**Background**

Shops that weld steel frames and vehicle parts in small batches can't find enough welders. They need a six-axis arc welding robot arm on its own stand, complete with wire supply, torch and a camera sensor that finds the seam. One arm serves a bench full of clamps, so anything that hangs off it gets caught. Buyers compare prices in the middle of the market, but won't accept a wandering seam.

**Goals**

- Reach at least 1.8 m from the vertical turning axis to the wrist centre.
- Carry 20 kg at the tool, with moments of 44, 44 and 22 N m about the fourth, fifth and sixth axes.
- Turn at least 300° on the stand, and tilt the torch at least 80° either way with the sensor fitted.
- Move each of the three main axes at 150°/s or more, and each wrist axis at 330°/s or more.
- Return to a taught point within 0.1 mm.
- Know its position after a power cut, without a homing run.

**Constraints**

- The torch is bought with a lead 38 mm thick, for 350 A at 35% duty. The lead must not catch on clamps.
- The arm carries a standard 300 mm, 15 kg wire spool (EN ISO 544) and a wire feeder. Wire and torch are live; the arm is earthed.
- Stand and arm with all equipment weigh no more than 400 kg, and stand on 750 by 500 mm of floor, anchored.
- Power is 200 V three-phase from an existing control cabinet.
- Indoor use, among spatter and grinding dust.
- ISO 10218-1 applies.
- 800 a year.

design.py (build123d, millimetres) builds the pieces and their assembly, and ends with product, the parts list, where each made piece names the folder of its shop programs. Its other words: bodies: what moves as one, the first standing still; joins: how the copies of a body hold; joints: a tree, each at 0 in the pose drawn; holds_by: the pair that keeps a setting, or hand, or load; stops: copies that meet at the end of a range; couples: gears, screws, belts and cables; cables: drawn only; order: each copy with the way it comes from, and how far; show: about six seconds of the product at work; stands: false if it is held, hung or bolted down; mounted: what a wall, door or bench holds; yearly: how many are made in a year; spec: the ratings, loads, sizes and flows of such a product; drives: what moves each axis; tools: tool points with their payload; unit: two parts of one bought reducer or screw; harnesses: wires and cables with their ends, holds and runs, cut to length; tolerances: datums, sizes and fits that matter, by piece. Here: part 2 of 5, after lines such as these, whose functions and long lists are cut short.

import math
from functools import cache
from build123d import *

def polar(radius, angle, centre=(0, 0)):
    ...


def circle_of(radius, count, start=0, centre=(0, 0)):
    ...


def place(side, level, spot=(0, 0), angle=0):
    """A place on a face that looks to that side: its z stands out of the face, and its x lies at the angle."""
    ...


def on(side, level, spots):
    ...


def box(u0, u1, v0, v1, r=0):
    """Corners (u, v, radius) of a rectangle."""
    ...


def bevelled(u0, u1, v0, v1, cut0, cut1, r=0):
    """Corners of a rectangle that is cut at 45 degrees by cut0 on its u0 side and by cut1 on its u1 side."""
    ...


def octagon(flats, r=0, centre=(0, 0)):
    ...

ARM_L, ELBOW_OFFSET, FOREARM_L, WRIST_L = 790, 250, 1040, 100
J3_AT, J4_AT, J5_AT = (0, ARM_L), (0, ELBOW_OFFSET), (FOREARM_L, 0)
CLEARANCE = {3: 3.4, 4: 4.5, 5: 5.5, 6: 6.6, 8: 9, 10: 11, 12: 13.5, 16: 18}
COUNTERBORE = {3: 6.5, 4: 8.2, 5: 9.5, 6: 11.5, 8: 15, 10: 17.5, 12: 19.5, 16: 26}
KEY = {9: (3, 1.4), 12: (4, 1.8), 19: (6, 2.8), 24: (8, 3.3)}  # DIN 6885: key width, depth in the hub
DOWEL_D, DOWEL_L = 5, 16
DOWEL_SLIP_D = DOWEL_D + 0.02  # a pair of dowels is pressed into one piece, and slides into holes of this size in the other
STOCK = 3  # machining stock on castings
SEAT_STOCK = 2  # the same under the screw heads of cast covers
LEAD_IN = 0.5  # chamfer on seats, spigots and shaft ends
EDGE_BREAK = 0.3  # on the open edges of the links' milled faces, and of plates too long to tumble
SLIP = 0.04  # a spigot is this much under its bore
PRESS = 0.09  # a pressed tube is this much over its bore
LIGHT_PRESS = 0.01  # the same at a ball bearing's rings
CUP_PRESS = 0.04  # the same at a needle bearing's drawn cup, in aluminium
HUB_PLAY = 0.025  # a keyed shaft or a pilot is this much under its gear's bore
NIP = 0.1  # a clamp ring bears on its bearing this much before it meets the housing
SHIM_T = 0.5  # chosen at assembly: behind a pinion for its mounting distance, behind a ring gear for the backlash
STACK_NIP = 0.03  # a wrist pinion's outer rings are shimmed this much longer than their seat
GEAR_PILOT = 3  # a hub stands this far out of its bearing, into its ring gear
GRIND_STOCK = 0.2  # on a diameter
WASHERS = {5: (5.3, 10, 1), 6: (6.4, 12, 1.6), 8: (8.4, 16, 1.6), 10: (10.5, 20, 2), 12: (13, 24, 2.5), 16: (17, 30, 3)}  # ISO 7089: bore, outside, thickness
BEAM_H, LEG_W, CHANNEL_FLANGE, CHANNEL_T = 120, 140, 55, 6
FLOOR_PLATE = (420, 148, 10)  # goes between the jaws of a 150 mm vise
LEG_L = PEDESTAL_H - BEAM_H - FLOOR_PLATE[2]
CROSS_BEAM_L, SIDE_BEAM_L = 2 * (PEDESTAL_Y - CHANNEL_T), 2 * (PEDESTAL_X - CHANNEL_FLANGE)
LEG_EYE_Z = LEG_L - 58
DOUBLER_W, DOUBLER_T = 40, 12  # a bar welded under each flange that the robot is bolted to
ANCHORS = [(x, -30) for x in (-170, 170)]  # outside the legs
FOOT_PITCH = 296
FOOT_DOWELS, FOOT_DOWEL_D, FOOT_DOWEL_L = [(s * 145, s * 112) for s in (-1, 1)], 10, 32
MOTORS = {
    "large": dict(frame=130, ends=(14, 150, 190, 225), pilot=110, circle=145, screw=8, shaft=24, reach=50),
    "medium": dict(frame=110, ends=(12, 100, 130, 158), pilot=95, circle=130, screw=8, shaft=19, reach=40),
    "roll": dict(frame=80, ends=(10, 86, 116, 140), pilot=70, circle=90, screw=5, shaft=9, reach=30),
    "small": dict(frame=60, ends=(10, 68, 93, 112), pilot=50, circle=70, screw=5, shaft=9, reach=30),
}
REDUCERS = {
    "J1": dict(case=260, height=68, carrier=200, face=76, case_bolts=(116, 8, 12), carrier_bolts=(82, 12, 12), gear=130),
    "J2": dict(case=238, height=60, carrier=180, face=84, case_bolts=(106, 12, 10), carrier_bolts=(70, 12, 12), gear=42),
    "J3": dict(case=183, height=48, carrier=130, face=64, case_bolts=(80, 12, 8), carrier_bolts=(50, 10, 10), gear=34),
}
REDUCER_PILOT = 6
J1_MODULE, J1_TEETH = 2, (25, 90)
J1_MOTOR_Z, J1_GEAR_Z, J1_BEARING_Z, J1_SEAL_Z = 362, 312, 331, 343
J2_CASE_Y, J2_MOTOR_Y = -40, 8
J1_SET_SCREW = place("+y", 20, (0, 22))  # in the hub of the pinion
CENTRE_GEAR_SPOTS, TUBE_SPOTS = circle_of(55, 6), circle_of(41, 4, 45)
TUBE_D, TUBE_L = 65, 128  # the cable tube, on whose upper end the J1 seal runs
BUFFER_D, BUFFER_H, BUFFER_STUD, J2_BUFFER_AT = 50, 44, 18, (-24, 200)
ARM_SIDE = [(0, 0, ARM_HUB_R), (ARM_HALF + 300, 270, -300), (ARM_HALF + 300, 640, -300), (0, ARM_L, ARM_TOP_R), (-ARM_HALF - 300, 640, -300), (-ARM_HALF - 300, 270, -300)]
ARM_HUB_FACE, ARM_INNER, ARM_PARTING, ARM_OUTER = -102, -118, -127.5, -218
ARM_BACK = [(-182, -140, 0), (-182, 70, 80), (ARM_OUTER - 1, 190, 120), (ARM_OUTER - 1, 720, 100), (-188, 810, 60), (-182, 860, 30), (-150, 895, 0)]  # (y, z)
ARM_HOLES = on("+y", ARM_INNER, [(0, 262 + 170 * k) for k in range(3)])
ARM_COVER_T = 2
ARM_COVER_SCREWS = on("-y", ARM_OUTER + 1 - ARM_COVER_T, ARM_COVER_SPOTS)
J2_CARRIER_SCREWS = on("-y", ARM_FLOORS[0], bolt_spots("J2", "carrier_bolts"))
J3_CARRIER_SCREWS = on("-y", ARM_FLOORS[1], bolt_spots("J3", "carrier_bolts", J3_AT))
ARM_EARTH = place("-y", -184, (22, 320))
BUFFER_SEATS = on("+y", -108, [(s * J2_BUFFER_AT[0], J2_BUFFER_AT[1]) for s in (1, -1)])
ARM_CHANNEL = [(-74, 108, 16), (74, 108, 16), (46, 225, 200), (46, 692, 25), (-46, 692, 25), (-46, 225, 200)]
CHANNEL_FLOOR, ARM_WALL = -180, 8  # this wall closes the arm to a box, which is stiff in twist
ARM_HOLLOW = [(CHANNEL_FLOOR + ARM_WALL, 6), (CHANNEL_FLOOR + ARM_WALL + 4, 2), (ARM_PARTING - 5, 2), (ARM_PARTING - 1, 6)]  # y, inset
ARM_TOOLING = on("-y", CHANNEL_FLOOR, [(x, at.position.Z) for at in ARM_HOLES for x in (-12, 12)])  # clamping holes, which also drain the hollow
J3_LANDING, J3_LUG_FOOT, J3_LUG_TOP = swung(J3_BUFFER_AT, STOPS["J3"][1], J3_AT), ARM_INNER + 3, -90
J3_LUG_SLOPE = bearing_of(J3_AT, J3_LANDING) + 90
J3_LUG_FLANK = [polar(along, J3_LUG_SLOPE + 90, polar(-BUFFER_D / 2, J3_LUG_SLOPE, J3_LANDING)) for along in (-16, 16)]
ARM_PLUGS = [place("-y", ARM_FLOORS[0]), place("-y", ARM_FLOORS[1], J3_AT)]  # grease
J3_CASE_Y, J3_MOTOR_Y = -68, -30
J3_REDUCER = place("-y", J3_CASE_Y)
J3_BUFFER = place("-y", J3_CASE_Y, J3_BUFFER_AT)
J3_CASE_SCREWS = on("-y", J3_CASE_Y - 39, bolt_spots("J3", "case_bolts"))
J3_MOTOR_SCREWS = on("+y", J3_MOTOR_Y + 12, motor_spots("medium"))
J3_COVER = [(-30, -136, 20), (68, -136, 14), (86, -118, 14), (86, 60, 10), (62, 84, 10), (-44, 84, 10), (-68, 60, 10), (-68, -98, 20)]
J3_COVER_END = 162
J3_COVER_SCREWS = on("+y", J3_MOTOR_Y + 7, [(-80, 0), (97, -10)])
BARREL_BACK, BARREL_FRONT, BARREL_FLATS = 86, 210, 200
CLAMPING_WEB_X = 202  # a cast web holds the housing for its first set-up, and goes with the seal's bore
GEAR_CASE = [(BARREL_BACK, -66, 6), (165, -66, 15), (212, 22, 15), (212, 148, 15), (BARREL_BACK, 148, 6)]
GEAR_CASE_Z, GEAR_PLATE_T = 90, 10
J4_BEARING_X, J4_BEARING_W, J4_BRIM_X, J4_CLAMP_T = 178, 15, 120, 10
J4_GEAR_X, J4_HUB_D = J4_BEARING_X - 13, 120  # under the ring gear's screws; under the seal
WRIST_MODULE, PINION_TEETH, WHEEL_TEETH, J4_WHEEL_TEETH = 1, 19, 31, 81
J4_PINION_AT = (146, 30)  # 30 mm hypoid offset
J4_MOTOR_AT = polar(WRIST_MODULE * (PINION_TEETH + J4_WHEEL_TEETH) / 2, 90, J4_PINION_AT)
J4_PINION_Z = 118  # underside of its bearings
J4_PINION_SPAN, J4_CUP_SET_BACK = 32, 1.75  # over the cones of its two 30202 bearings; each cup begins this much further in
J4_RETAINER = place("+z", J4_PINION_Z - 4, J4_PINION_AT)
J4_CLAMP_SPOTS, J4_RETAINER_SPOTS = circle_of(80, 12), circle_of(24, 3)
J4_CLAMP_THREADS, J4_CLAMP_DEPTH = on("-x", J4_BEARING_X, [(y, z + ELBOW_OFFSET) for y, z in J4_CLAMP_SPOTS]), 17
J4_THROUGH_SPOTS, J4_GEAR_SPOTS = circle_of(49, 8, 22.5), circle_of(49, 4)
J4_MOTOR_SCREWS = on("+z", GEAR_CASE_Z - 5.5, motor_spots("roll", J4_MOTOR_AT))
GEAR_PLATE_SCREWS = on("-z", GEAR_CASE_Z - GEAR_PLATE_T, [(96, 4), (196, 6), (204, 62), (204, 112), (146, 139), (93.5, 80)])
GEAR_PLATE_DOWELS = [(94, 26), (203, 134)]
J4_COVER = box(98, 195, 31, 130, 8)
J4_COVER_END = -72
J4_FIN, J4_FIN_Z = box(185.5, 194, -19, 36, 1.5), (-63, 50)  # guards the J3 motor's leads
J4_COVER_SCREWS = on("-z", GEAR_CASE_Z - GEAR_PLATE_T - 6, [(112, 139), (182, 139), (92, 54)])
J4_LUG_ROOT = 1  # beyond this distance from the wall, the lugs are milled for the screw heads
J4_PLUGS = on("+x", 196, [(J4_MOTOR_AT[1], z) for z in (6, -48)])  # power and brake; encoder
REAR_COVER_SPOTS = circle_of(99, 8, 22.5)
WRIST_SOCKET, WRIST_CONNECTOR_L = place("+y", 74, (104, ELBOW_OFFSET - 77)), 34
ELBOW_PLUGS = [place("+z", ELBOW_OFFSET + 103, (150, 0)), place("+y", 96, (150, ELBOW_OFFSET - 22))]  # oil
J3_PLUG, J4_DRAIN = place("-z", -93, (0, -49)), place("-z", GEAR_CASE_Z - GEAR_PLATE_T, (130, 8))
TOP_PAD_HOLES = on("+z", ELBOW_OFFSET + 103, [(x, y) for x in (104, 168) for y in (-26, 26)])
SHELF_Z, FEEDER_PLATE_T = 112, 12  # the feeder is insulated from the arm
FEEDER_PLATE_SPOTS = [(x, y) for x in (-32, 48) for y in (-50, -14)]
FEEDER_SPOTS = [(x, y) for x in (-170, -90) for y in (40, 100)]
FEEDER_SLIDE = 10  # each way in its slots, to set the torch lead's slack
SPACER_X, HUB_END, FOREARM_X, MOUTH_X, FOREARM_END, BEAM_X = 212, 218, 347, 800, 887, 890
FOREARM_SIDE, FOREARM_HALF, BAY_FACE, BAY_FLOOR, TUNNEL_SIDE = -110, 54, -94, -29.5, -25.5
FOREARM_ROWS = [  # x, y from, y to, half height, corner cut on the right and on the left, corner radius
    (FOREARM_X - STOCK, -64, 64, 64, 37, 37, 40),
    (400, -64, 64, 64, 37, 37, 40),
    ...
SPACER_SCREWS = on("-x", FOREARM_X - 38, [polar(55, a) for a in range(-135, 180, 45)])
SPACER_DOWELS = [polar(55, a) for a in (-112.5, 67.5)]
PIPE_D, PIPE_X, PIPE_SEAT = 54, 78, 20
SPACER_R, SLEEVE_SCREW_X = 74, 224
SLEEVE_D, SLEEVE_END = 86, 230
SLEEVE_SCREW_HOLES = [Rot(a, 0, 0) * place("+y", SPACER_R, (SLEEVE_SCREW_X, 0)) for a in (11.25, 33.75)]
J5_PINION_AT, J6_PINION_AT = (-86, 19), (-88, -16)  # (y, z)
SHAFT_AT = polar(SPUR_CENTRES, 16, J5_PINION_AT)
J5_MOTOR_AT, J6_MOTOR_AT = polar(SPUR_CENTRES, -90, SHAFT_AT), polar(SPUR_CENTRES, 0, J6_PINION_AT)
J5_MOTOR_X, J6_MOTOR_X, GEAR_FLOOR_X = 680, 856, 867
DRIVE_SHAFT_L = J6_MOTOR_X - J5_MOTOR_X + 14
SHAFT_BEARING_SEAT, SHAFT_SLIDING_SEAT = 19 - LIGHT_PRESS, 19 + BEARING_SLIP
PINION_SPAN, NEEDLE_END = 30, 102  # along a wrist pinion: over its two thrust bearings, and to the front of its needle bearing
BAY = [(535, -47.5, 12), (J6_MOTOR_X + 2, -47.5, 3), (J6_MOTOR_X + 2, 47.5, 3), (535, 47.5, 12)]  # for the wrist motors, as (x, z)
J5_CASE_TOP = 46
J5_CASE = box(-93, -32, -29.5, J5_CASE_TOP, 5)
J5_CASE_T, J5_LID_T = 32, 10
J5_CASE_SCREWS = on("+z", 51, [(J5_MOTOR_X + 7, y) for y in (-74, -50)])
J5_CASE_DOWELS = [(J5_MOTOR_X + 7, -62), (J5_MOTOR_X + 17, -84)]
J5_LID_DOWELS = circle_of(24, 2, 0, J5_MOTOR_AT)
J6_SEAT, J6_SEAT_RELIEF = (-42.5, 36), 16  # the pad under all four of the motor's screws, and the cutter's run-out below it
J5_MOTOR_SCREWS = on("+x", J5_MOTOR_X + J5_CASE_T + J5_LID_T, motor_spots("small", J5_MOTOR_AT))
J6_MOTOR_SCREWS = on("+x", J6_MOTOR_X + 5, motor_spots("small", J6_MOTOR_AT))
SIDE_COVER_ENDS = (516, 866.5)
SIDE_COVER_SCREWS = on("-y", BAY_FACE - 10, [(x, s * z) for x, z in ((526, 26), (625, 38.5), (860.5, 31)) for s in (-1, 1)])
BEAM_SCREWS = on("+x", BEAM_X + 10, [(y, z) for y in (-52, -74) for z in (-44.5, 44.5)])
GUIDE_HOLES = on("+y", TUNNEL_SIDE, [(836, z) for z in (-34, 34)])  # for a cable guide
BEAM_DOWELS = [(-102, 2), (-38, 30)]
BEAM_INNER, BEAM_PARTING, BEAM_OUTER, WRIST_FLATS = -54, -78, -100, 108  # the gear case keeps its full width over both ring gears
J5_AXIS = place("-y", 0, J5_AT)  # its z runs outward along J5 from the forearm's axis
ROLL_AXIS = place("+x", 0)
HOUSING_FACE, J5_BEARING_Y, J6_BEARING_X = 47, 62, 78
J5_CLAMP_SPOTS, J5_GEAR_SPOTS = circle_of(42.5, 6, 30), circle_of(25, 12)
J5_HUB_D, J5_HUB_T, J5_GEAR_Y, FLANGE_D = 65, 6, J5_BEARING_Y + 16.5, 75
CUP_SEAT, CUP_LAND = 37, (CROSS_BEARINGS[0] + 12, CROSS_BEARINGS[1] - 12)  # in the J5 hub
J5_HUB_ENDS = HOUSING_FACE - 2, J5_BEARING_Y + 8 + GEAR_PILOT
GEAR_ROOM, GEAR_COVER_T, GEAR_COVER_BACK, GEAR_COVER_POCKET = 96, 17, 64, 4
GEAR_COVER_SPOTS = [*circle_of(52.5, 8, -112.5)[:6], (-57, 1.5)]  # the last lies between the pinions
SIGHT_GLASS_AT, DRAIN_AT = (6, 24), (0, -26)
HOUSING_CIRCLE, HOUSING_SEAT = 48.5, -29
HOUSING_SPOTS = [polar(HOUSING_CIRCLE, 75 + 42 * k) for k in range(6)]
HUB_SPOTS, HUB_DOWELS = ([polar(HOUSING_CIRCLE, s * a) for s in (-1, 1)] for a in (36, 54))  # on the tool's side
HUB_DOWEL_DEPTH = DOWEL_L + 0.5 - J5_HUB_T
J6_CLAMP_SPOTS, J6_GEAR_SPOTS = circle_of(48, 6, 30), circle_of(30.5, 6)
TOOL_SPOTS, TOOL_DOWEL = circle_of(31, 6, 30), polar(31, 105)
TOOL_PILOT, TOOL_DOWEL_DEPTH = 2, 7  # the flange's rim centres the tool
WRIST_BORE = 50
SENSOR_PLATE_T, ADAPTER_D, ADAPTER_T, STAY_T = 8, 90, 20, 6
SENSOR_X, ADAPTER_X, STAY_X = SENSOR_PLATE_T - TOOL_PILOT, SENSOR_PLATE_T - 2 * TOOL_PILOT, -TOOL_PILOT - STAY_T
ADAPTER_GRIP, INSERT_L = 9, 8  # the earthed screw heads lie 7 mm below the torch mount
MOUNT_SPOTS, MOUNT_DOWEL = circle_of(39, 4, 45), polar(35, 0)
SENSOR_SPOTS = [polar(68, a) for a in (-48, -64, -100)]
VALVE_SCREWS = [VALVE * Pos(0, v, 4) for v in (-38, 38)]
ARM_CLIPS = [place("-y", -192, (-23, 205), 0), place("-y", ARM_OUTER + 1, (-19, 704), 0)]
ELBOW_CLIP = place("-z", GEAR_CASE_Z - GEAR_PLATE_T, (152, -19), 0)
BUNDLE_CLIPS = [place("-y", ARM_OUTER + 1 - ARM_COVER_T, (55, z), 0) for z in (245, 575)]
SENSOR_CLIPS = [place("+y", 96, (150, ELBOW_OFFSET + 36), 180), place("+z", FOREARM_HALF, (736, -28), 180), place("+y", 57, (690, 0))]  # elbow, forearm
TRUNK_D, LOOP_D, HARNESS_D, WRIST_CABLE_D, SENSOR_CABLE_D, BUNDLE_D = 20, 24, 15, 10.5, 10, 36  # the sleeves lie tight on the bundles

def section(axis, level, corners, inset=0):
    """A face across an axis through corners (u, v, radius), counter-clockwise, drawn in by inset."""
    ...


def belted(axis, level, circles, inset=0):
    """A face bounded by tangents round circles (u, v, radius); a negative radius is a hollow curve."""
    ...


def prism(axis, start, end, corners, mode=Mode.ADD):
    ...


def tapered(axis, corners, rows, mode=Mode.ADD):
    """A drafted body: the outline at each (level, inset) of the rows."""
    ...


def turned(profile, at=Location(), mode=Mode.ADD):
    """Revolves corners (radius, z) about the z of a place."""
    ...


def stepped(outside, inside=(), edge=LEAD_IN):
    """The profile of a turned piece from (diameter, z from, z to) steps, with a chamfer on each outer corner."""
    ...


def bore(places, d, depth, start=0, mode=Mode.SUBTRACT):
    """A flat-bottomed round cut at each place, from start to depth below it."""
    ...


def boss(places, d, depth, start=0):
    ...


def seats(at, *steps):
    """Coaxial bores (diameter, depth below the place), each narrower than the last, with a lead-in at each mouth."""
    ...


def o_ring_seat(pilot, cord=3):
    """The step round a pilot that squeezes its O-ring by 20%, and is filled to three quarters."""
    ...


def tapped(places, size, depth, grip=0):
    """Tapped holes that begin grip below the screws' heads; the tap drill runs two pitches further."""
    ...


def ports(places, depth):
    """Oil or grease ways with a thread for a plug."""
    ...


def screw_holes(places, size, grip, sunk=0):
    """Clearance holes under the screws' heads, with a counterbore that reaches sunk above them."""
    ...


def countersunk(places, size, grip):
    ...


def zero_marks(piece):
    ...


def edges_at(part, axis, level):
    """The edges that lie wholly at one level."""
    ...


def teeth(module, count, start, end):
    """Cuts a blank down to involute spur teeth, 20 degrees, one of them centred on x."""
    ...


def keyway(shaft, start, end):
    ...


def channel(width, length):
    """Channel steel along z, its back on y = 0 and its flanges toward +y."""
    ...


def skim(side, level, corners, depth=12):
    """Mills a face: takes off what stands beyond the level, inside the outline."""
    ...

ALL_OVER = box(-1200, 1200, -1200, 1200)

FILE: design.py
@cache
def lower_arm_casting():
    with BuildPart() as part:
        loft([belted("y", y, ARM_SIDE, inset) for y, inset in ((ARM_INNER, 0.3), (ARM_PARTING, 0), (ARM_OUTER - 4, 3))], ruled=True)
        prism("x", -150, 150, [*ARM_BACK, (-300, 895), (-300, -140)], Mode.SUBTRACT)
        back = [f for f in part.faces() if f.normal_at().Y < -0.5]
        rim = [e for f in back for e in f.edges() if sum(e.is_same(o) for g in back for o in g.edges()) == 1]
        fillet(rim + edges_at(part, "y", ARM_INNER), 9)
        turned([(0, -12), (125, -12), (123, ARM_HUB_FACE - ARM_INNER + STOCK), (0, ARM_HUB_FACE - ARM_INNER + STOCK)], place("+y", ARM_INNER))
        tapered("y", box(-44, 44, 180, 220, 18), [(ARM_INNER - 2, 0), (-108 + STOCK, 3)])  # buffer pad
        tapered("y", box(112, 133, -14, 14, 3), [(ARM_PARTING - 20, 1), (ARM_PARTING, 0), (ARM_HUB_FACE - 1, 1)])  # lug for the zero mark
        tapered("y", box(112, 129, -23, 23, 2), [(-168, 1.4), (ARM_PARTING, 0)])  # pad on the hub's rim
        low, high = (polar(STOCK, J3_LUG_SLOPE, spot) for spot in J3_LUG_FLANK)
        lug = [(low[0] - 8, low[1] - 12, 4), (*low, 3), (*high, 3)]
        tapered("y", lug + [(-x, z, r) for x, z, r in lug[::-1]], [(ARM_INNER - 2, 0), (J3_LUG_TOP + STOCK, 1)])
        tapered("y", ARM_CHANNEL, [(ARM_OUTER - 6, 0), (CHANNEL_FLOOR - 3, 2), (CHANNEL_FLOOR, 5)], Mode.SUBTRACT)  # cable channel
        tapered("y", ARM_CHANNEL, ARM_HOLLOW, Mode.SUBTRACT)  # cored through the three holes
        x, y, z = ARM_CLIPS[0].position
        tapered("y", box(x - 46, x + 12, z - 13, z + 13, 9), [(CHANNEL_FLOOR + 2, 1), (y - STOCK, 2)])
        x, y, z = ARM_EARTH.position
        tapered("y", box(x - 12, x + 32, z - 12, z + 12, 9), [(CHANNEL_FLOOR + 2, 1), (y - STOCK, 2)])
        for at in ARM_HOLES:
            turned([(0, -14), (20.7, -14), (20.5, ARM_PARTING - ARM_INNER), (21, 1), (0, 1)], at, Mode.SUBTRACT)
        for at, radius in zip(ARM_PLUGS, (92, 66)):
            turned([(0, 2), (radius, 2, 5), (radius + 4, 70), (0, 70)], at, Mode.SUBTRACT)
        turned([(0, STOCK), (86, STOCK, 3), (87, 30), (0, 30)], place("+y", J2_CASE_Y - REDUCERS["J2"]["face"]), Mode.SUBTRACT)
    return part.part


@cache
def make_lower_arm():
    with BuildPart() as part:
        add(lower_arm_casting())
        skim("+y", J3_LUG_TOP, ALL_OVER)
        skim("+y", ARM_HUB_FACE, box(-140, 140, -140, 140))
        skim("+y", BUFFER_SEATS[0].position.Y, box(-50, 50, 170, 230))
        skim("-y", ARM_OUTER + 1, ALL_OVER)
        seats(place("+y", ARM_HUB_FACE), (REDUCERS["J2"]["carrier"], ARM_HUB_FACE - J2_CASE_Y + REDUCERS["J2"]["face"]))
        seats(place("+y", ARM_INNER, J3_AT), (REDUCERS["J3"]["carrier"], ARM_INNER - J3_CASE_Y + REDUCERS["J3"]["face"]))
        for places, size in ((J2_CARRIER_SCREWS, 12), (J3_CARRIER_SCREWS, 10)):
            screw_holes(places, size, 30)
            bore(places, WASHERS[size][1] + 2, 0, -4)
        bore(BUFFER_SEATS, 12, 22)
        screw_holes(ARM_TOOLING, 6, ARM_WALL)
        flank = [polar(along, J3_LUG_SLOPE + 90, spot) for along, spot in zip((-8, 8), J3_LUG_FLANK)]
        for s in (-1, 1):
            prism("y", J3_LUG_FOOT, J3_LUG_TOP, [(s * x, z) for x, z in flank + [polar(8, J3_LUG_SLOPE, spot) for spot in flank[::-1]]], Mode.SUBTRACT)
        zero_marks("Lower arm")
        tapped(ARM_COVER_SCREWS, 5, 12, ARM_COVER_T)
        tapped(BUNDLE_CLIPS, 6, 14, ARM_COVER_T)
        x, y, z = ARM_CLIPS[0].position
        skim("-y", y, box(x - 12, x + 24, z - 24, z + 24), STOCK + 1)
        bore([ARM_EARTH], 30, 0, -STOCK - 1)
        tapped([*ARM_CLIPS, ARM_EARTH], 6, 12)
        bore(ARM_PLUGS, 22, 0, -4)
        ports(ARM_PLUGS, 45)
    return part.part


@cache
def elbow_housing_casting():
    with BuildPart() as part:
        tapered("x", octagon(BARREL_FLATS, 10, J4_AT), [(BARREL_BACK - STOCK, 0), (184, 2), (BARREL_FRONT + STOCK, 23)])
        tapered("x", box(-38, 38, 330, ELBOW_OFFSET + 108, 4), [(BARREL_BACK - STOCK, 0), (180, 2.5)])  # equipment pad
        tapered("x", box(-62, 62, 100, 200, 8), [(BARREL_BACK - STOCK, 0), (180, 2), (190, 12)])  # neck
        _, y, z = WRIST_SOCKET.position
        tapered("x", box(50, y + STOCK, z - 18, z + 22, 4), [(BARREL_BACK - STOCK, 0), (122, 1)])  # pad of the wrist harness's socket
        plan = [(x - STOCK * (x == BARREL_BACK), y, r) for x, y, r in GEAR_CASE]
        prism("z", GEAR_CASE_Z - STOCK, 126, plan)
        loft([section("z", 126, plan), section("z", 142, [(plan[0][0], -60, 6), (160, -60, 15), (198, 22, 15), (198, 96, 15), (plan[0][0], 96, 6)])], ruled=True)
        extrude(belted("y", J3_CASE_Y + 4, [(0, 0, 92), (148, 100, 10), (-42, 102, 10)]), 30, dir=(0, 1, 0))  # web to the J3 plate
        boss([place("+y", J3_MOTOR_Y + STOCK)], 190, J3_MOTOR_Y - J3_CASE_Y + 2 * STOCK)
        boss(J3_COVER_SCREWS[1:], 22, 14, 7 - STOCK)
        boss([J3_BUFFER], 40, 32, -STOCK)
        prism("z", SHELF_Z - 14, SHELF_Z + STOCK, box(-48, 90, -63, 2, 8))  # feeder shelf
        bore([place("-x", BARREL_BACK, J4_AT)], 172, J4_BEARING_X - STOCK - BARREL_BACK, -10)
        bore([place("-x", BARREL_BACK, J4_AT)], 128, CLAMPING_WEB_X - BARREL_BACK)
        bore([place("-x", BARREL_BACK, J4_AT)], 56, 140)
        bore([place("-z", GEAR_CASE_Z, J4_PINION_AT)], 82, J4_PINION_Z - STOCK - GEAR_CASE_Z, -10)
    return part.part


@cache
def make_elbow_housing():
    with BuildPart() as part:
        add(elbow_housing_casting())
        skim("-x", BARREL_BACK, box(-120, 120, 144, 380))
        skim("+x", BARREL_FRONT, box(-120, 120, 150, 380))
        skim("-y", J3_CASE_Y, box(-100, 135, -100, 97), 4)
        bore([place("+y", J3_MOTOR_Y)], 191, 0, -4)
        bore(J3_COVER_SCREWS[1:], 23, 7, 3)
        skim("-z", GEAR_CASE_Z, [(70, -6), (112, -6, 12), (135, -27, 12), (230, -27), (230, 160), (70, 160)], 4)
        skim("+z", ELBOW_OFFSET + 103, ALL_OVER)
        skim("+z", ELBOW_OFFSET + 100.5, box(118, 138, -50, 50))  # groove across the pad
        skim("+z", SHELF_Z, box(-60, 62, -70, 10), 4)
        seats(place("-x", BARREL_BACK, J4_AT), (180, J4_BRIM_X + 10 - BARREL_BACK))
        bore([place("-x", BARREL_BACK, J4_AT)], 178, J4_BEARING_X - BARREL_BACK)
        seats(place("-x", J4_BEARING_X, J4_AT), (145 + SLIP, J4_BEARING_W))
        seats(place("+x", BARREL_FRONT, J4_AT), (140, 12), (134, 21))
        seats(place("-z", GEAR_CASE_Z, J4_PINION_AT), (88, J4_PINION_Z - GEAR_CASE_Z), (35, J4_PINION_Z + J4_PINION_SPAN - J4_CUP_SET_BACK - GEAR_CASE_Z))
        bore([place("-z", GEAR_CASE_Z, J4_PINION_AT)], 31, J4_PINION_Z + J4_PINION_SPAN + 2 - GEAR_CASE_Z)  # clears the cage
        bore([place("-z", GEAR_CASE_Z, J4_PINION_AT)], 25, 90)
        bore([place("-z", GEAR_CASE_Z, J4_MOTOR_AT)], 30, 23)
        seats(J3_REDUCER, o_ring_seat(REDUCERS["J3"]["carrier"]), (REDUCERS["J3"]["carrier"], REDUCER_PILOT + 1))
        seats(place("+y", J3_MOTOR_Y), o_ring_seat(MOTORS["medium"]["pilot"]), (MOTORS["medium"]["pilot"], 40))
        tapped(J3_CASE_SCREWS, 8, 20, 39)
        tapped(J3_MOTOR_SCREWS, 8, 16, 12)
        tapped(J3_COVER_SCREWS, 5, 11, 7)
        tapped([J3_BUFFER], 12, BUFFER_STUD + 3)
        tapped(J4_CLAMP_THREADS, 6, J4_CLAMP_DEPTH)
        tapped(on("-x", BARREL_BACK, [(y, z + ELBOW_OFFSET) for y, z in REAR_COVER_SPOTS]), 5, 10)
        tapped([J4_RETAINER * at for at in on("-z", 0, J4_RETAINER_SPOTS)], 4, 10, 4)
        tapped(GEAR_PLATE_SCREWS, 5, 12, GEAR_PLATE_T)
        bore(on("-z", GEAR_CASE_Z, GEAR_PLATE_DOWELS), DOWEL_D, DOWEL_L / 2)
        tapped(on("+z", SHELF_Z, FEEDER_PLATE_SPOTS), 8, 16)
        tapped(TOP_PAD_HOLES, 6, 9)
        bore([WRIST_SOCKET], 20, 54, -6)
        bore([WRIST_SOCKET], 29, 0, -40)
        bore(ELBOW_PLUGS, 10, 20)
        bore([ELBOW_PLUGS[1], J3_PLUG], 22, 0, -6)
        ports([J3_PLUG], 50)
        bore([SENSOR_CLIPS[0] * Pos(6, 0)], 38, 0, -6)
        tapped(SENSOR_CLIPS[:1], 6, 8.5)
        zero_marks("Elbow housing")
    return part.part


@cache
def j3_motor_cover_casting():
    with BuildPart() as part:
        tapered("y", J3_COVER, [(J3_MOTOR_Y - STOCK, 0), (J3_COVER_END - 18, 3), (J3_COVER_END, 20)])
        for at in J3_COVER_SCREWS:
            x, y, z = at.position
            tapered("y", box(min(x - 9, x * 0.8), max(x + 9, x * 0.8), z - 10, z + 10, 7), [(J3_MOTOR_Y - STOCK, 0), (y, 0.4)])
        tapered("y", box(24, 60, -46, 46, 6), [(J3_COVER_END - 2, 0), (J3_COVER_END + STOCK + 1, 0.4)])  # valve pad
        tapered("y", J3_COVER, [(J3_MOTOR_Y - 5, 4.5), (J3_COVER_END - 20, 7.5), (J3_COVER_END - 5, 21.5)], Mode.SUBTRACT)
        tapered("y", [(12, -92, 4), (48, -92, 4), (60, -80, 4), (60, -54, 4), (4, -54, 4), (4, -84, 4)], [(J3_COVER_END - 7, 0.3), (J3_COVER_END + 1, 0)], Mode.SUBTRACT)  # vent
    return part.part


@cache
def make_j3_motor_cover():
    with BuildPart() as part:
        add(j3_motor_cover_casting())
        skim("-y", J3_MOTOR_Y, ALL_OVER)
        skim("+y", J3_COVER_END + 1, ALL_OVER)
        screw_holes(J3_COVER_SCREWS, 5, 8)
        bore(VALVE_SCREWS, 5, 14)
    return part.part


@cache
def j4_motor_cover_casting():
    top = GEAR_CASE_Z - GEAR_PLATE_T
    with BuildPart() as part:
        tapered("z", J4_COVER, [(top + STOCK, 0), (J4_COVER_END + 4, 2.2), (J4_COVER_END, 6)])
        for at in J4_COVER_SCREWS:
            x, y, z = at.position
            tapered("z", box(x - 8, x + 8, y - 12, y + 8, 5) if y > 100 else box(x - 6, x + 10, y - 8, y + 8, 5), [(top + STOCK, 0), (z - SEAT_STOCK, 0.3)])
        tapered("z", J4_FIN, [(J4_FIN_Z[1], 0), (J4_FIN_Z[0], 2.1)])
        tapered("z", J4_COVER, [(top + 5, 4), (J4_COVER_END + 5, 6.2)], Mode.SUBTRACT)
    return part.part


@cache
def make_j4_motor_cover():
    with BuildPart() as part:
        add(j4_motor_cover_casting())
        skim("+z", GEAR_CASE_Z - GEAR_PLATE_T, ALL_OVER)
        (back, right, _), _, (front, left, _), _ = J4_COVER
        for lugs in (box(back, front, left + J4_LUG_ROOT, left + 20), box(back - 20, back - J4_LUG_ROOT, right, left)):
            skim("-z", J4_COVER_SCREWS[0].position.Z, lugs, SEAT_STOCK + 1)
        screw_holes(J4_COVER_SCREWS, 5, 7)
        bore(J4_PLUGS, 22, 12)
    return part.part


def forearm_sections(inset=0):
    """Its flanks have draft from the parting at z = 0."""
    rings = [(x, bevelled(y0, y1, -h, h, right, left, r)) for x, y0, y1, h, right, left, r in FOREARM_ROWS]
    return [section("x", x, [*ring[:3], (ring[2][0] + 0.5, 0), *ring[3:7], (ring[6][0] - 0.7, 0), ring[7]], inset) for x, ring in rings]


@cache
def forearm_casting():
    with BuildPart() as part:
        loft(forearm_sections(), ruled=True)
        prism("z", -80, 80, [(MOUTH_X, 80), (MOUTH_X, 12, 20), (MOUTH_X + 14, TUNNEL_SIDE, 14), (FOREARM_END + 10, TUNNEL_SIDE), (FOREARM_END + 10, 80)], Mode.SUBTRACT)  # open side
        tunnel = [(FOREARM_X + 24, 57, 56, 34), (512, 56, 48, 29), (700, 52, 48, 27), (MOUTH_X, 44, 48, 23), (MOUTH_X + 40, 44, 48, 23)]  # x, y to, half height, corner cut
        loft([section("x", x, bevelled(TUNNEL_SIDE, y1, -h, h, 8, cut, 6)) for x, y1, h, cut in tunnel], ruled=True, mode=Mode.SUBTRACT)
        bore([place("-x", FOREARM_X)], 45, 30, -5)
        skim("-y", BAY_FACE - STOCK, box(SIDE_COVER_ENDS[0] + 1, SIDE_COVER_ENDS[1] - 1, -70, 70), 20)
        prism("y", FOREARM_SIDE - 10, BAY_FLOOR, BAY, Mode.SUBTRACT)  # motor bay
        way = ((FOREARM_X - 5, -54, 20), (440, -58, 22), (540, -76, 46))  # x, y from, half height
        loft([section("x", x, box(y0, BAY_FLOOR - 1, -h, h, 8)) for x, y0, h in way], ruled=True, mode=Mode.SUBTRACT)
        prism("x", J6_MOTOR_X - STOCK, J6_MOTOR_X + 3, box(BAY_FACE - STOCK, BAY_FLOOR - 3, J6_SEAT[0] - 0.5, J6_SEAT[1]))  # J6 motor seat
        prism("z", J5_CASE_TOP - 2, 49, box(J5_MOTOR_X, J5_MOTOR_X + 22, BAY_FACE + 2, BAY_FLOOR - 8))  # J5 gear case seat
        boss(SENSOR_CLIPS[1:2], 14, 17, 2)
        boss(SENSOR_CLIPS[2:], 14, 11, 2)
        for at in SIDE_COVER_SCREWS[2:4]:
            x, y, z = at.position
            prism("y", BAY_FACE - STOCK, BAY_FACE + 12, box(x - 6, x + 6, *sorted((z * 0.89, z * 1.27)), 3))
    return part.part

@cache
def make_forearm():
    pocket = FOREARM_END - GEAR_FLOOR_X
    with BuildPart() as part:
        add(forearm_casting())
        skim("-x", FOREARM_X, ALL_OVER)
        skim("+x", FOREARM_END, ALL_OVER)
        skim("-y", BAY_FACE, box(SIDE_COVER_ENDS[0] - 1, SIDE_COVER_ENDS[1] + 1, -70, 70), 20)
        skim("-x", J6_MOTOR_X, box(FOREARM_SIDE, BAY_FLOOR - 2, J6_SEAT[0], J6_SEAT[1] + 1), 4)
        bore([place("-y", BAY_FACE, (J6_MOTOR_X - J6_SEAT_RELIEF / 2, J6_SEAT[0]))], J6_SEAT_RELIEF, BAY_FLOOR - 2 - BAY_FACE)
        skim("-z", J5_CASE_TOP, box(J5_MOTOR_X - 1, J5_MOTOR_X + 23, FOREARM_SIDE, BAY_FLOOR - 7), 4)
        seats(place("-x", FOREARM_X), (PIPE_D, PIPE_SEAT), (WRIST_BORE, 26))
        for d, depth in ((34, 12.5), (18, 17.5)):  # for the wheels and their nuts
            bore(on("+x", FOREARM_END, [J5_PINION_AT, J6_PINION_AT]), d, depth)
        bore([place("+x", FOREARM_END, SHAFT_AT)], 26, pocket)
        bore([place("+x", FOREARM_END, J6_MOTOR_AT)], MOTORS["small"]["pilot"], 36)
        seats(place("+x", GEAR_FLOOR_X, SHAFT_AT), (SHAFT_SLIDING_SEAT, GEAR_FLOOR_X - J6_MOTOR_X))
        seats(place("-x", J6_MOTOR_X, SHAFT_AT), (SHAFT_SLIDING_SEAT, 2 * LEAD_IN))
        screw_holes(J6_MOTOR_SCREWS, 5, 8, 30)
        screw_holes(J5_CASE_SCREWS, 5, 6, 6)
        bore([SENSOR_CLIPS[2] * Pos(6, 0)], 38, 0, -6)
        tapped(SENSOR_CLIPS[1:2], 6, 11)
        bore(SENSOR_CLIPS[2:], 6, 12)
        tapped(SPACER_SCREWS, 6, 15, 38)
        tapped(BEAM_SCREWS, 5, 15, BEAM_X + 10 - FOREARM_END)
        tapped(SIDE_COVER_SCREWS, 4, 7.2, 10)
        bore(on("-x", FOREARM_X, SPACER_DOWELS) + on("+x", FOREARM_END, BEAM_DOWELS), DOWEL_D, DOWEL_L / 2)
        bore(on("+z", FOREARM_HALF, J5_CASE_DOWELS), DOWEL_D, FOREARM_HALF - J5_CASE_TOP)
        bore(GUIDE_HOLES, 6, 5.5)
    return part.part


@cache
def side_cover_casting():
    x0, x1 = SIDE_COVER_ENDS
    with BuildPart() as part:
        rows = [(BAY_FACE + STOCK, 0, 0), (BAY_FACE - 1, 0.1, 0.1), (FOREARM_SIDE, 0.6, 15)]  # y, drawn in at the ends and at the edges
        loft([section("y", y, box(x0 + end, x1 - end, edge - FOREARM_HALF, FOREARM_HALF - edge, 2)) for y, end, edge in rows], ruled=True)
        for a, b in ((x0 + 20, 616), (634, x1 - 14)):
            tapered("y", box(a, b, -47, 47, 16), [(BAY_FACE + STOCK + 1, 0), (FOREARM_SIDE + 4.5, 11)], Mode.SUBTRACT)
    return part.part


@cache
def make_side_cover():
    with BuildPart() as part:
        add(side_cover_casting())
        skim("+y", BAY_FACE, ALL_OVER)
        screw_holes(SIDE_COVER_SCREWS, 4, 11, 8)
    return part.part


@cache
def wrist_beam_casting():
    with BuildPart() as part:
        nose = octagon(WRIST_FLATS, 6, J5_AT)[1:5]
        tapered("y", [(BEAM_X - STOCK, -FOREARM_HALF), *nose, (BEAM_X - STOCK, FOREARM_HALF)], [(FOREARM_SIDE, 0.6), (BEAM_PARTING, 0), (TUNNEL_SIDE, 1)])
        for s in (-1, 1):  # the forearm's bevelled edges run out before the gear case
            corner = lambda cut: [(FOREARM_SIDE - 1, s * (FOREARM_HALF - cut - 1)), (FOREARM_SIDE + cut + 1, s * (FOREARM_HALF + 1)), (FOREARM_SIDE - 1, s * (FOREARM_HALF + 1))]
            loft([section("x", x, corner(cut)) for x, cut in ((BEAM_X - 5, 15), (970, 15), (1005, 6))], ruled=True, mode=Mode.SUBTRACT)
        prism("z", -70, 70, [(BEAM_X + 2, -20), (BEAM_X + 2, TUNNEL_SIDE), (926, BEAM_INNER - 1, 20), (1110, BEAM_INNER - 1), (1110, -20)], Mode.SUBTRACT)
        turned([(0, -6), (53, -6), (52, STOCK), (0, STOCK)], place("+y", BEAM_INNER, J5_AT))
        prism("z", -70, 70, [(960, -115), (1110, -115), (1110, BEAM_OUTER - STOCK), (972, BEAM_OUTER - STOCK)], Mode.SUBTRACT)
        turned([(0, 45), (33, 45), (32, -BEAM_PARTING), (44, 1 - BEAM_PARTING, 3), (45, 110), (0, 110)], J5_AXIS, Mode.SUBTRACT)
    return part.part


@cache
def make_wrist_beam():
    with BuildPart() as part:
        add(wrist_beam_casting())
        skim("-x", BEAM_X, ALL_OVER)
        skim("+y", BEAM_INNER, box(980, 1100, -60, 60))
        skim("-y", BEAM_OUTER, box(FOREARM_L - GEAR_COVER_BACK - 1, 1100, -60, 60))
        seats(place("-y", BEAM_OUTER, J5_AT), (GEAR_ROOM, -BEAM_OUTER - J5_BEARING_Y - 8), (76, -BEAM_OUTER - J5_BEARING_Y))
        seats(place("+y", BEAM_INNER, J5_AT), (80, 6))
        bore([place("+y", BEAM_INNER, J5_AT)], 72, 10)
        for at in on("-x", BEAM_X, [J5_PINION_AT, J6_PINION_AT]):
            seats(at, (26, PINION_SPAN - STACK_NIP), (19.5, NEEDLE_END - 16), (18 - CUP_PRESS, NEEDLE_END))
            bore([at], 17.5, NEEDLE_END + 1.5)  # run-out for the reamer
            bore([at], 14, 114)
        for side, level in (("+z", 39), ("-z", -39)):  # pockets for the screws to the forearm, long enough for a torque wrench with its bit
            skim(side, level, box(BEAM_X + 10, BEAM_X + 74, -86, 0, 6.5), 20)
        screw_holes(BEAM_SCREWS, 5, 12)
        bore(on("-x", BEAM_X, BEAM_DOWELS), DOWEL_SLIP_D, DOWEL_L / 2)
        tapped([J5_AXIS * at for at in on("+z", J5_BEARING_Y + 8, J5_CLAMP_SPOTS)], 4, 7.2)
        tapped([J5_AXIS * at for at in on("+z", -BEAM_OUTER, GEAR_COVER_SPOTS)], 4, 10)
        tapped(on("+y", BEAM_INNER - 1, [(948, 26), (972, 34)]), 6, 9)  # for a cable guide
        zero_marks("Wrist beam")
    return part.part


@cache
def wrist_housing_casting():
    with BuildPart() as part:
        tapered("x", bevelled(-HOUSING_FACE - STOCK, 54, -54, 54, 20, 30, 14), [(24 - STOCK, 9), (34, 0), (J6_BEARING_X + 8 + STOCK, 1)])
        extrude(belted("y", -HOUSING_FACE - STOCK, [(0, 0, 54), (40, -42, 5), (40, 42, 5)]), HOUSING_FACE + STOCK - 27, dir=(0, 1, 0))
        turned([(0, 15), (26, 15), (26, 34, 3), (38, 34, 3), (39, 95), (0, 95)], ROLL_AXIS, Mode.SUBTRACT)
    return part.part


@cache
def make_wrist_housing():
    front = J6_BEARING_X + 8
    with BuildPart() as part:
        add(wrist_housing_casting())
        skim("-y", -HOUSING_FACE, ALL_OVER)
        skim("+x", front, ALL_OVER)
        seats(place("+x", front), (86, 8))
        bore([place("+x", front)], 83, front - 31)
        seats(place("+x", 31), (63, 6))
        bore([place("+x", 31)], 57, 11)
        seats(place("-y", -HOUSING_FACE), (85, 14))
        screw_holes(on("+y", HOUSING_SEAT, HOUSING_SPOTS), 5, 20)
        bore(on("+y", HOUSING_SEAT, HOUSING_SPOTS), COUNTERBORE[8], 0, -3)
        tapped(on("-y", -HOUSING_FACE, HUB_SPOTS), 4, 11.2)
        bore(on("-y", -HOUSING_FACE, HUB_DOWELS), DOWEL_D, HUB_DOWEL_DEPTH)
        tapped(on("+x", front, J6_CLAMP_SPOTS), 3, 8)
        zero_marks("Wrist housing")
    return part.part


# ================================================================ turned and milled pieces
# Gears, shafts, hubs, sleeves and rings lie inside the joints
def plain_ring(outside, inside, length, edge=0.3):
    with BuildPart() as part:
        turned(stepped([(outside, 0, length)], [(inside, 0, length)], edge))
    return part.part


@cache
def make_cable_tube(stock=0):
    with BuildPart() as part:
        turned(stepped([(95, -5, 0), (TUBE_D + stock, 0, TUBE_L)], [(58, -5, TUBE_L)], 1))
        screw_holes(on("-z", -5, TUBE_SPOTS), 5, 5)
    return part.part


def spur_gear(module, count, span, hub, hub_span, shaft, cut=True):
    """A keyed spur gear with a hub, chamfered at its bore and tooth ends; without cut, its turned blank."""
    steps = sorted([(module * (count + 2), *span), (hub, *hub_span)], key=lambda step: step[1])
    with BuildPart() as part:
        turned(stepped(steps, [(shaft if cut else shaft - GRIND_STOCK, steps[0][1], steps[1][2])]))
        if cut:
            teeth(module, count, *span)
            keyway(shaft, -50, 50)
    return part.part


GEARS = {  # module, teeth, their span, hub, its span, bore
    "J1 pinion": (J1_MODULE, J1_TEETH[0], (32, 50), 40, (12, 32), 24),
    "Wrist pinion": (WRIST_MODULE, PINION_TEETH, (4, 14), 16, (0, 4), 9),
    "Wrist wheel": (WRIST_MODULE, WHEEL_TEETH, (4, 14), 15, (0, 4), 9),
    "J4 wheel": (WRIST_MODULE, J4_WHEEL_TEETH, (-18, -8), 21, (-8, 0), 12),
}


@cache
def make_j1_pinion():
    with BuildPart() as part:
        add(spur_gear(*GEARS["J1 pinion"]))
        bore([J1_SET_SCREW], 6, 12)
    return part.part


@cache
def make_wrist_pinion():
    return spur_gear(*GEARS["Wrist pinion"])


@cache
def make_wrist_wheel():
    return spur_gear(*GEARS["Wrist wheel"])


@cache
def make_j4_wheel():
    return spur_gear(*GEARS["J4 wheel"])


CENTRE_GEAR_W = 16


@cache
def make_centre_gear(cut=True):
    ground = 0 if cut else GRIND_STOCK
    with BuildPart() as part:
        turned(stepped([(J1_MODULE * (J1_TEETH[1] + 2), 0, CENTRE_GEAR_W)]))
        if cut:
            teeth(J1_MODULE, J1_TEETH[1], 0, CENTRE_GEAR_W)
        turned(stepped([(86, 10, J1_BEARING_Z - J1_GEAR_Z), (80 + LIGHT_PRESS + ground, J1_BEARING_Z - J1_GEAR_Z, J1_BEARING_Z + 10 - J1_GEAR_Z)]))
        seats(place("-z", 0), (REDUCERS["J1"]["gear"] - ground, 2), (68, 40))
        countersunk(on("+z", CENTRE_GEAR_W, CENTRE_GEAR_SPOTS), 6, CENTRE_GEAR_W)
    return part.part


@cache
def make_j4_hub(stock=0):
    back, shoulder = J4_BEARING_X - GEAR_PILOT, J4_BEARING_X + J4_BEARING_W
    with BuildPart() as part:
        turned(stepped([(BEARINGS["RB11015"][0] + stock, back, shoulder), (J4_HUB_D - SLIP + stock, shoulder, HUB_END)], [(SLEEVE_D - stock, back, HUB_END)]))
        screw_holes(on("-z", back, J4_THROUGH_SPOTS), 6, HUB_END - back)
        tapped(on("-z", back, J4_GEAR_SPOTS), 5, 12)
    return part.part


@cache
def make_j4_clamp_ring():
    with BuildPart() as part:
        turned(stepped([(174, 0, J4_CLAMP_T - NIP), (144.5, J4_CLAMP_T - NIP, J4_CLAMP_T)], [(135, 0, J4_CLAMP_T)], 0.3))
        screw_holes(on("+z", J4_CLAMP_T, J4_CLAMP_SPOTS), 6, J4_CLAMP_T)
    return part.part


BRIM_D, BRIM_T, SLEEVE_RING_X = 160, 11, 200
SLEEVE_GROOVES = [(SLEEVE_D - 2.4, SLEEVE_RING_X - 1, SLEEVE_RING_X + 1), (SLEEVE_D - 1, SLEEVE_SCREW_X - 3, SLEEVE_SCREW_X + 3)]  # for the O-ring and the set screws


@cache
def make_j4_sleeve(stock=0):
    """Slides through the hub against a shoulder in the spacer; two threads in its brim draw it out again."""
    with BuildPart() as part:
        turned(stepped([(BRIM_D + stock, J4_BRIM_X, J4_BRIM_X + BRIM_T), (SLEEVE_D - 2 * SLIP, J4_BRIM_X + BRIM_T, SLEEVE_END)], [(80, J4_BRIM_X, SLEEVE_END)], 0.8))
        for d, start, end in SLEEVE_GROOVES:
            turned(box(d / 2, SLEEVE_D, start, end), mode=Mode.SUBTRACT)
        tapped(on("-z", J4_BRIM_X, circle_of(60, 2)), 5, 7)
    return part.part


@cache
def make_j4_retainer():
    """Its spigot bears on the lower cup."""
    with BuildPart() as part:
        turned(stepped([(60, 0, 4 - NIP), (34.8, 4 - NIP, 4 + J4_CUP_SET_BACK)], [(31, 0, 4 + J4_CUP_SET_BACK)], 0.3))
        countersunk(on("-z", 0, J4_RETAINER_SPOTS), 4, 4)
    return part.part


@cache
def make_j4_bearing_spacer():
    return plain_ring(34.8, 29, J4_PINION_SPAN - 2 * BEARINGS["30202"][3])


@cache
def make_guide_pipe():
    length = FOREARM_X + PIPE_SEAT - PIPE_X
    with BuildPart() as part:
        turned(stepped([(PIPE_D + 1, 0, length - PIPE_SEAT - 2), (PIPE_D + PRESS, length - PIPE_SEAT - 2, length)], [(WRIST_BORE, 0, length)], 0))
        chamfer(edges_at(part, "z", length), LEAD_IN)
    return part.part


BUSH_D, BUSH_L, BUSH_HOLE, BUSH_SLOT = 83, 14, (-33.75, 0), 7


@cache
def make_cable_bush():
    """Steadies the guide pipe in the spacer. The wrist harness is laid into its keyhole from the bore, and the pipe then shuts it in."""
    with BuildPart() as part:
        add(plain_ring(BUSH_D + PRESS, PIPE_D + 1.4, BUSH_L, LEAD_IN))
        seats(place("-z", 0, BUSH_HOLE), (WRIST_CABLE_D, BUSH_L))
        prism("z", 0, BUSH_L, box(BUSH_HOLE[0], 0, -BUSH_SLOT / 2, BUSH_SLOT / 2), Mode.SUBTRACT)
    return part.part


@cache
def make_forearm_spacer():
    with BuildPart() as part:
        outside = [(SPACER_R - 2, SPACER_X), (SPACER_R, SPACER_X + 2), (SPACER_R, SPACER_X + 16), (69, SPACER_X + 34), (65.5, FOREARM_X - 1), (64.5, FOREARM_X)]
        turned(outside + [(47, FOREARM_X), (47, 264), (40, 247), (40, SPACER_X)], ROLL_AXIS)
        seats(place("-x", SPACER_X), (J4_HUB_D, HUB_END - SPACER_X), (SLEEVE_D, SLEEVE_END - SPACER_X))
        bore([place("-x", SLEEVE_END)], BUSH_D, BUSH_L)
        screw_holes(SPACER_SCREWS, 6, 40, 100)
        tapped(on("-x", HUB_END, J4_THROUGH_SPOTS), 6, 19)
        bore(on("+x", FOREARM_X, SPACER_DOWELS), DOWEL_SLIP_D, DOWEL_L / 2 + 1)
        bore(SLEEVE_SCREW_HOLES, CLEARANCE[5], 15)
        bore(SLEEVE_SCREW_HOLES, 5, 33)
        zero_marks("Forearm spacer")
    return part.part


def key_body(shaft, length, z=0, mode=Mode.ADD):
    """A round-ended key on the +x side of a shaft, or its seat."""
    width, depth = KEY[shaft]
    ends = [(0, z + side * (length - width) / 2, width / 2) for side in (-1, 1)]
    extrude(belted("x", shaft / 2 + depth - 0.2 - width, ends), width, dir=(1, 0, 0), mode=mode)


SHAFT_KEYS = (7, DRIVE_SHAFT_L - 7)


@cache
def make_drive_shaft():
    end, hub, journal = DRIVE_SHAFT_L, 9 - HUB_PLAY, 10 + LIGHT_PRESS
    with BuildPart() as part:
        turned(stepped([(hub, 0, 14), (journal, 14, 26), (12, 26, end - 24), (journal, end - 24, end - 14), (hub, end - 14, end)], edge=0.3))
        for z in SHAFT_KEYS:
            key_body(9, 10, z, Mode.SUBTRACT)
    return part.part


@cache
def make_pinion_spacer():
    return plain_ring(25.8, 21, PINION_SPAN - 16 - SHIM_T)


@cache
def make_j5_hub(stock=0):
    (back, end), neck = J5_HUB_ENDS, HOUSING_FACE + J5_HUB_T
    with BuildPart() as part:
        outside = [(85 - SLIP, back, HOUSING_FACE), (108, HOUSING_FACE, neck), (J5_HUB_D + stock, neck, J5_BEARING_Y), (BEARINGS["RA6008"][0] + stock, J5_BEARING_Y, end)]
        turned(stepped(outside, [(CUP_SEAT - stock, back, CUP_LAND[0]), (32, *CUP_LAND), (CUP_SEAT - stock, CUP_LAND[1], end)]))
        bore(on("-z", HOUSING_FACE, HOUSING_SPOTS), 5, J5_HUB_T)
        bore(on("-z", HOUSING_FACE, HUB_DOWELS), DOWEL_SLIP_D, J5_HUB_T)
        countersunk(on("+z", neck, HUB_SPOTS), 4, J5_HUB_T)
        tapped(on("+z", end, J5_GEAR_SPOTS), 4, 12)
    return part.part


@cache
def make_j5_clamp_ring():
    with BuildPart() as part:
        turned(stepped([(75.5, 0, NIP), (GEAR_ROOM - 0.4, NIP, 4)], [(71, 0, 4)], 0))
        countersunk(on("+z", 4, J5_CLAMP_SPOTS), 4, 4)
    return part.part


@cache
def make_j6_clamp_ring():
    with BuildPart() as part:
        turned(stepped([(85.5, 0, NIP), (106, NIP, 10)], [(81, 0, 3), (85, 3, 10)]))
        screw_holes(on("+z", 6.5, J6_CLAMP_SPOTS), 3, 7, 4)
        zero_marks("J6 clamp ring")
    return part.part


@cache
def make_flange(stock=0):
    back, shoulder = J6_BEARING_X - GEAR_PILOT, J6_BEARING_X + 8
    with BuildPart() as part:
        turned(stepped([(BEARINGS["RA7008"][0] + stock, back, shoulder), (FLANGE_D - SLIP + stock, shoulder, WRIST_L)], [(WRIST_BORE, back, WRIST_L)]))
        screw_holes(on("+z", WRIST_L - 5, J6_GEAR_SPOTS), 4, 20, 5)
        tapped(on("+z", WRIST_L, TOOL_SPOTS), 4, 9)
        bore([place("+z", WRIST_L, TOOL_DOWEL)], DOWEL_D, TOOL_DOWEL_DEPTH)
    return part.part


@cache
def make_lead_guide():
    """Lines the hollow wrist, so that the torch lead doesn't rub on steel; its mouth is flared, and its collar is shut in under the adapter."""
    back, front, r = 22 - WRIST_L, ADAPTER_X - 0.3, WRIST_BORE / 2 - 2
    with BuildPart() as part:
        turned(stepped([(WRIST_BORE - 0.3, back, 0), (WRIST_BORE + 3, 0, front)], [(2 * r, back, front)], 0.3))
        turned([(0, back), (r + 1.2, back), (r + 0.6, back + 2), (r + 0.2, back + 6), (r, back + 14), (0, back + 14)], mode=Mode.SUBTRACT)
    return part.part


@cache
def make_insulating_adapter():
    """Its rim sits in the sensor plate, and its bore centres the torch mount."""
    with BuildPart() as part:
        add(plain_ring(ADAPTER_D - SLIP, WRIST_BORE, ADAPTER_T, LEAD_IN))
        screw_holes(on("+z", ADAPTER_GRIP, TOOL_SPOTS), 4, ADAPTER_GRIP, ADAPTER_T)
        tapped(on("+z", ADAPTER_T, MOUNT_SPOTS), 6, INSERT_L + 3)
        bore([place("-z", 0, TOOL_DOWEL)], DOWEL_D, DOWEL_L - TOOL_DOWEL_DEPTH - ADAPTER_X + 1)
        bore([place("+z", ADAPTER_T, MOUNT_DOWEL)], DOWEL_D, DOWEL_L / 2)
    return part.part


@cache
def make_gear_cover():
    with BuildPart() as part:
        prism("z", 0, GEAR_COVER_T, [*octagon(WRIST_FLATS, 6)[:6], (-GEAR_COVER_BACK, 16, 6), (-GEAR_COVER_BACK, -16, 6)])
        chamfer(edges_at(part, "z", GEAR_COVER_T), LEAD_IN)
        boss([Pos()], GEAR_ROOM - 2 * SLIP, 2)
        bore([place("-z", 0)], 89, GEAR_COVER_POCKET, -2)
        seats(place("-z", GEAR_COVER_POCKET), (16 - CUP_PRESS, 10))  # for the cross shaft's outer bearing
        screw_holes(on("+z", 12.5, GEAR_COVER_SPOTS), 4, 13, 5)
        bore([place("+z", GEAR_COVER_T, SIGHT_GLASS_AT)], 16, GEAR_COVER_T)
        bore([place("+z", GEAR_COVER_T, DRAIN_AT)], 10, GEAR_COVER_T)
    return part.part


@cache
def make_j5_gear_case():
    front = J5_MOTOR_X + J5_CASE_T
    with BuildPart() as part:
        prism("x", J5_MOTOR_X, front, J5_CASE)
        bore([place("+x", front, J5_MOTOR_AT)], 30, J5_CASE_T)
        seats(place("-x", J5_MOTOR_X, J5_MOTOR_AT), (MOTORS["small"]["pilot"], 4.5))
        bore([place("+x", front, SHAFT_AT)], 34, 18)
        screw_holes(J5_MOTOR_SCREWS, 5, 50)
        tapped(J5_CASE_SCREWS, 5, 13, 5)
        bore(on("+z", J5_CASE_TOP, J5_CASE_DOWELS) + on("+x", front, J5_LID_DOWELS), DOWEL_D, DOWEL_L / 2)
    return part.part


@cache
def make_j5_gear_lid():
    front = J5_MOTOR_X + J5_CASE_T + J5_LID_T
    with BuildPart() as part:
        prism("x", front - J5_LID_T, front, J5_CASE)
        seats(place("+x", front, SHAFT_AT), (SHAFT_BEARING_SEAT, 5))
        bore([place("+x", front, SHAFT_AT)], 15, J5_LID_T)
        screw_holes(J5_MOTOR_SCREWS, 5, J5_LID_T)
        bore(on("+x", front, J5_LID_DOWELS), DOWEL_SLIP_D, J5_LID_T)
    return part.part


@cache
def make_gear_plate():
    under = GEAR_CASE_Z - GEAR_PLATE_T
    with BuildPart() as part:
        prism("z", under, GEAR_CASE_Z, [(BARREL_BACK, -5, 6), (113, -5, 13), (136, -26, 6), (186, -26, 8), *GEAR_CASE[2:4], (BARREL_BACK, GEAR_CASE[3][1], 6)])
        seats(place("-z", under, J4_MOTOR_AT), o_ring_seat(MOTORS["roll"]["pilot"], 2), (MOTORS["roll"]["pilot"], 4.5))
        bore([place("-z", under, J4_MOTOR_AT)], 30, GEAR_PLATE_T)
        bore([J4_DRAIN], 10, GEAR_PLATE_T)
        screw_holes(J4_MOTOR_SCREWS, 5, 6, 6)
        screw_holes(GEAR_PLATE_SCREWS, 5, GEAR_PLATE_T)
        bore(on("-z", under, GEAR_PLATE_DOWELS), DOWEL_SLIP_D, GEAR_PLATE_T)
        bore(J4_COVER_SCREWS, 5, 20)
        bore([ELBOW_CLIP], 6, GEAR_PLATE_T)
    return part.part


@cache
def make_feeder_plate():
    top = SHELF_Z + FEEDER_PLATE_T
    with BuildPart() as part:
        prism("z", SHELF_Z, top, [(-60, -62, 10), (60, -62, 8), (60, 116, 8), (-190, 116, 8), (-190, 22, 10)])
        bore(on("+z", top, FEEDER_PLATE_SPOTS), CLEARANCE[8], FEEDER_PLATE_T)
        with BuildSketch(Plane.XY.offset(SHELF_Z)), Locations(*FEEDER_SPOTS):
            SlotCenterToCenter(2 * FEEDER_SLIDE, CLEARANCE[6])
        extrude(amount=FEEDER_PLATE_T, mode=Mode.SUBTRACT)
    return part.part


@cache
def make_sensor_plate(bored=True):
    with BuildPart() as part:
        extrude(belted("z", -TOOL_PILOT, [(0, 0, 50), (*SENSOR_SPOTS[2], 10), (*SENSOR_SPOTS[1], 10), (*SENSOR_SPOTS[0], 10)]), SENSOR_PLATE_T, dir=(0, 0, 1))
        bore([place("+z", SENSOR_X)], WRIST_BORE + 3.6, SENSOR_PLATE_T)
        if bored:
            seats(place("-z", -TOOL_PILOT), (FLANGE_D, TOOL_PILOT))
            seats(place("+z", SENSOR_X), (ADAPTER_D, TOOL_PILOT))
            screw_holes(on("+z", SENSOR_X, TOOL_SPOTS), 4, SENSOR_PLATE_T)
            screw_holes(on("+z", SENSOR_X, SENSOR_SPOTS), 5, SENSOR_PLATE_T)
            bore([place("+z", SENSOR_X, TOOL_DOWEL)], DOWEL_D, SENSOR_PLATE_T)
    return part.part


# ================================================================ sawn and laser-cut pieces
@cache
def make_leg():
    with BuildPart() as part:
        channel(LEG_W, LEG_L)
        bore([place("-y", 0, (0, LEG_EYE_Z))], CLEARANCE[12], CHANNEL_T)
    return part.part


BEAM_HOLES = [(CROSS_BEAM_L + s * FOOT_PITCH) / 2 for s in (-1, 1)]
BEAM_HOLE_Y = FOOT_PITCH / 2 - SIDE_BEAM_L / 2
BEAM_DOWEL = FOOT_DOWELS[1][0] - SIDE_BEAM_L / 2, FOOT_DOWELS[1][1] + CROSS_BEAM_L / 2


@cache
def make_cross_beam():
    with BuildPart() as part:
        channel(BEAM_H, CROSS_BEAM_L)
        bore(on("+x", BEAM_H / 2, [(BEAM_HOLE_Y, z) for z in BEAM_HOLES]), CLEARANCE[16], CHANNEL_T)
        bore([place("+x", BEAM_H / 2, BEAM_DOWEL)], FOOT_DOWEL_D, CHANNEL_T)
    return part.part


@cache
def make_doubler():
    """Welded to the cross beam's web and flange, and at its ends to the beam caps."""
    top = BEAM_H / 2 - CHANNEL_T
    with BuildPart() as part:
        prism("z", 0, CROSS_BEAM_L, box(top - DOUBLER_T, top, CHANNEL_T, CHANNEL_T + DOUBLER_W))
        bore(on("+x", top, [(BEAM_HOLE_Y, z) for z in BEAM_HOLES]), CLEARANCE[16], DOUBLER_T)
        bore([place("+x", top, BEAM_DOWEL)], FOOT_DOWEL_D, DOUBLER_T)
    return part.part


@cache
def make_side_beam():
    with BuildPart() as part:
        channel(BEAM_H, SIDE_BEAM_L)
    return part.part


@cache
def make_beam_cap():
    with BuildPart() as part:
        prism("z", 0, CHANNEL_T, box(-CHANNEL_FLANGE / 2, CHANNEL_FLANGE / 2, -BEAM_H / 2, BEAM_H / 2))
    return part.part


@cache
def make_floor_plate():
    length, width, thickness = FLOOR_PLATE
    with BuildPart() as part:
        prism("z", 0, thickness, box(-length / 2, length / 2, -width / 2, width / 2, 10))
        chamfer(edges_at(part, "z", thickness), EDGE_BREAK)
        bore(on("+z", thickness, ANCHORS), CLEARANCE[16], thickness)
    return part.part
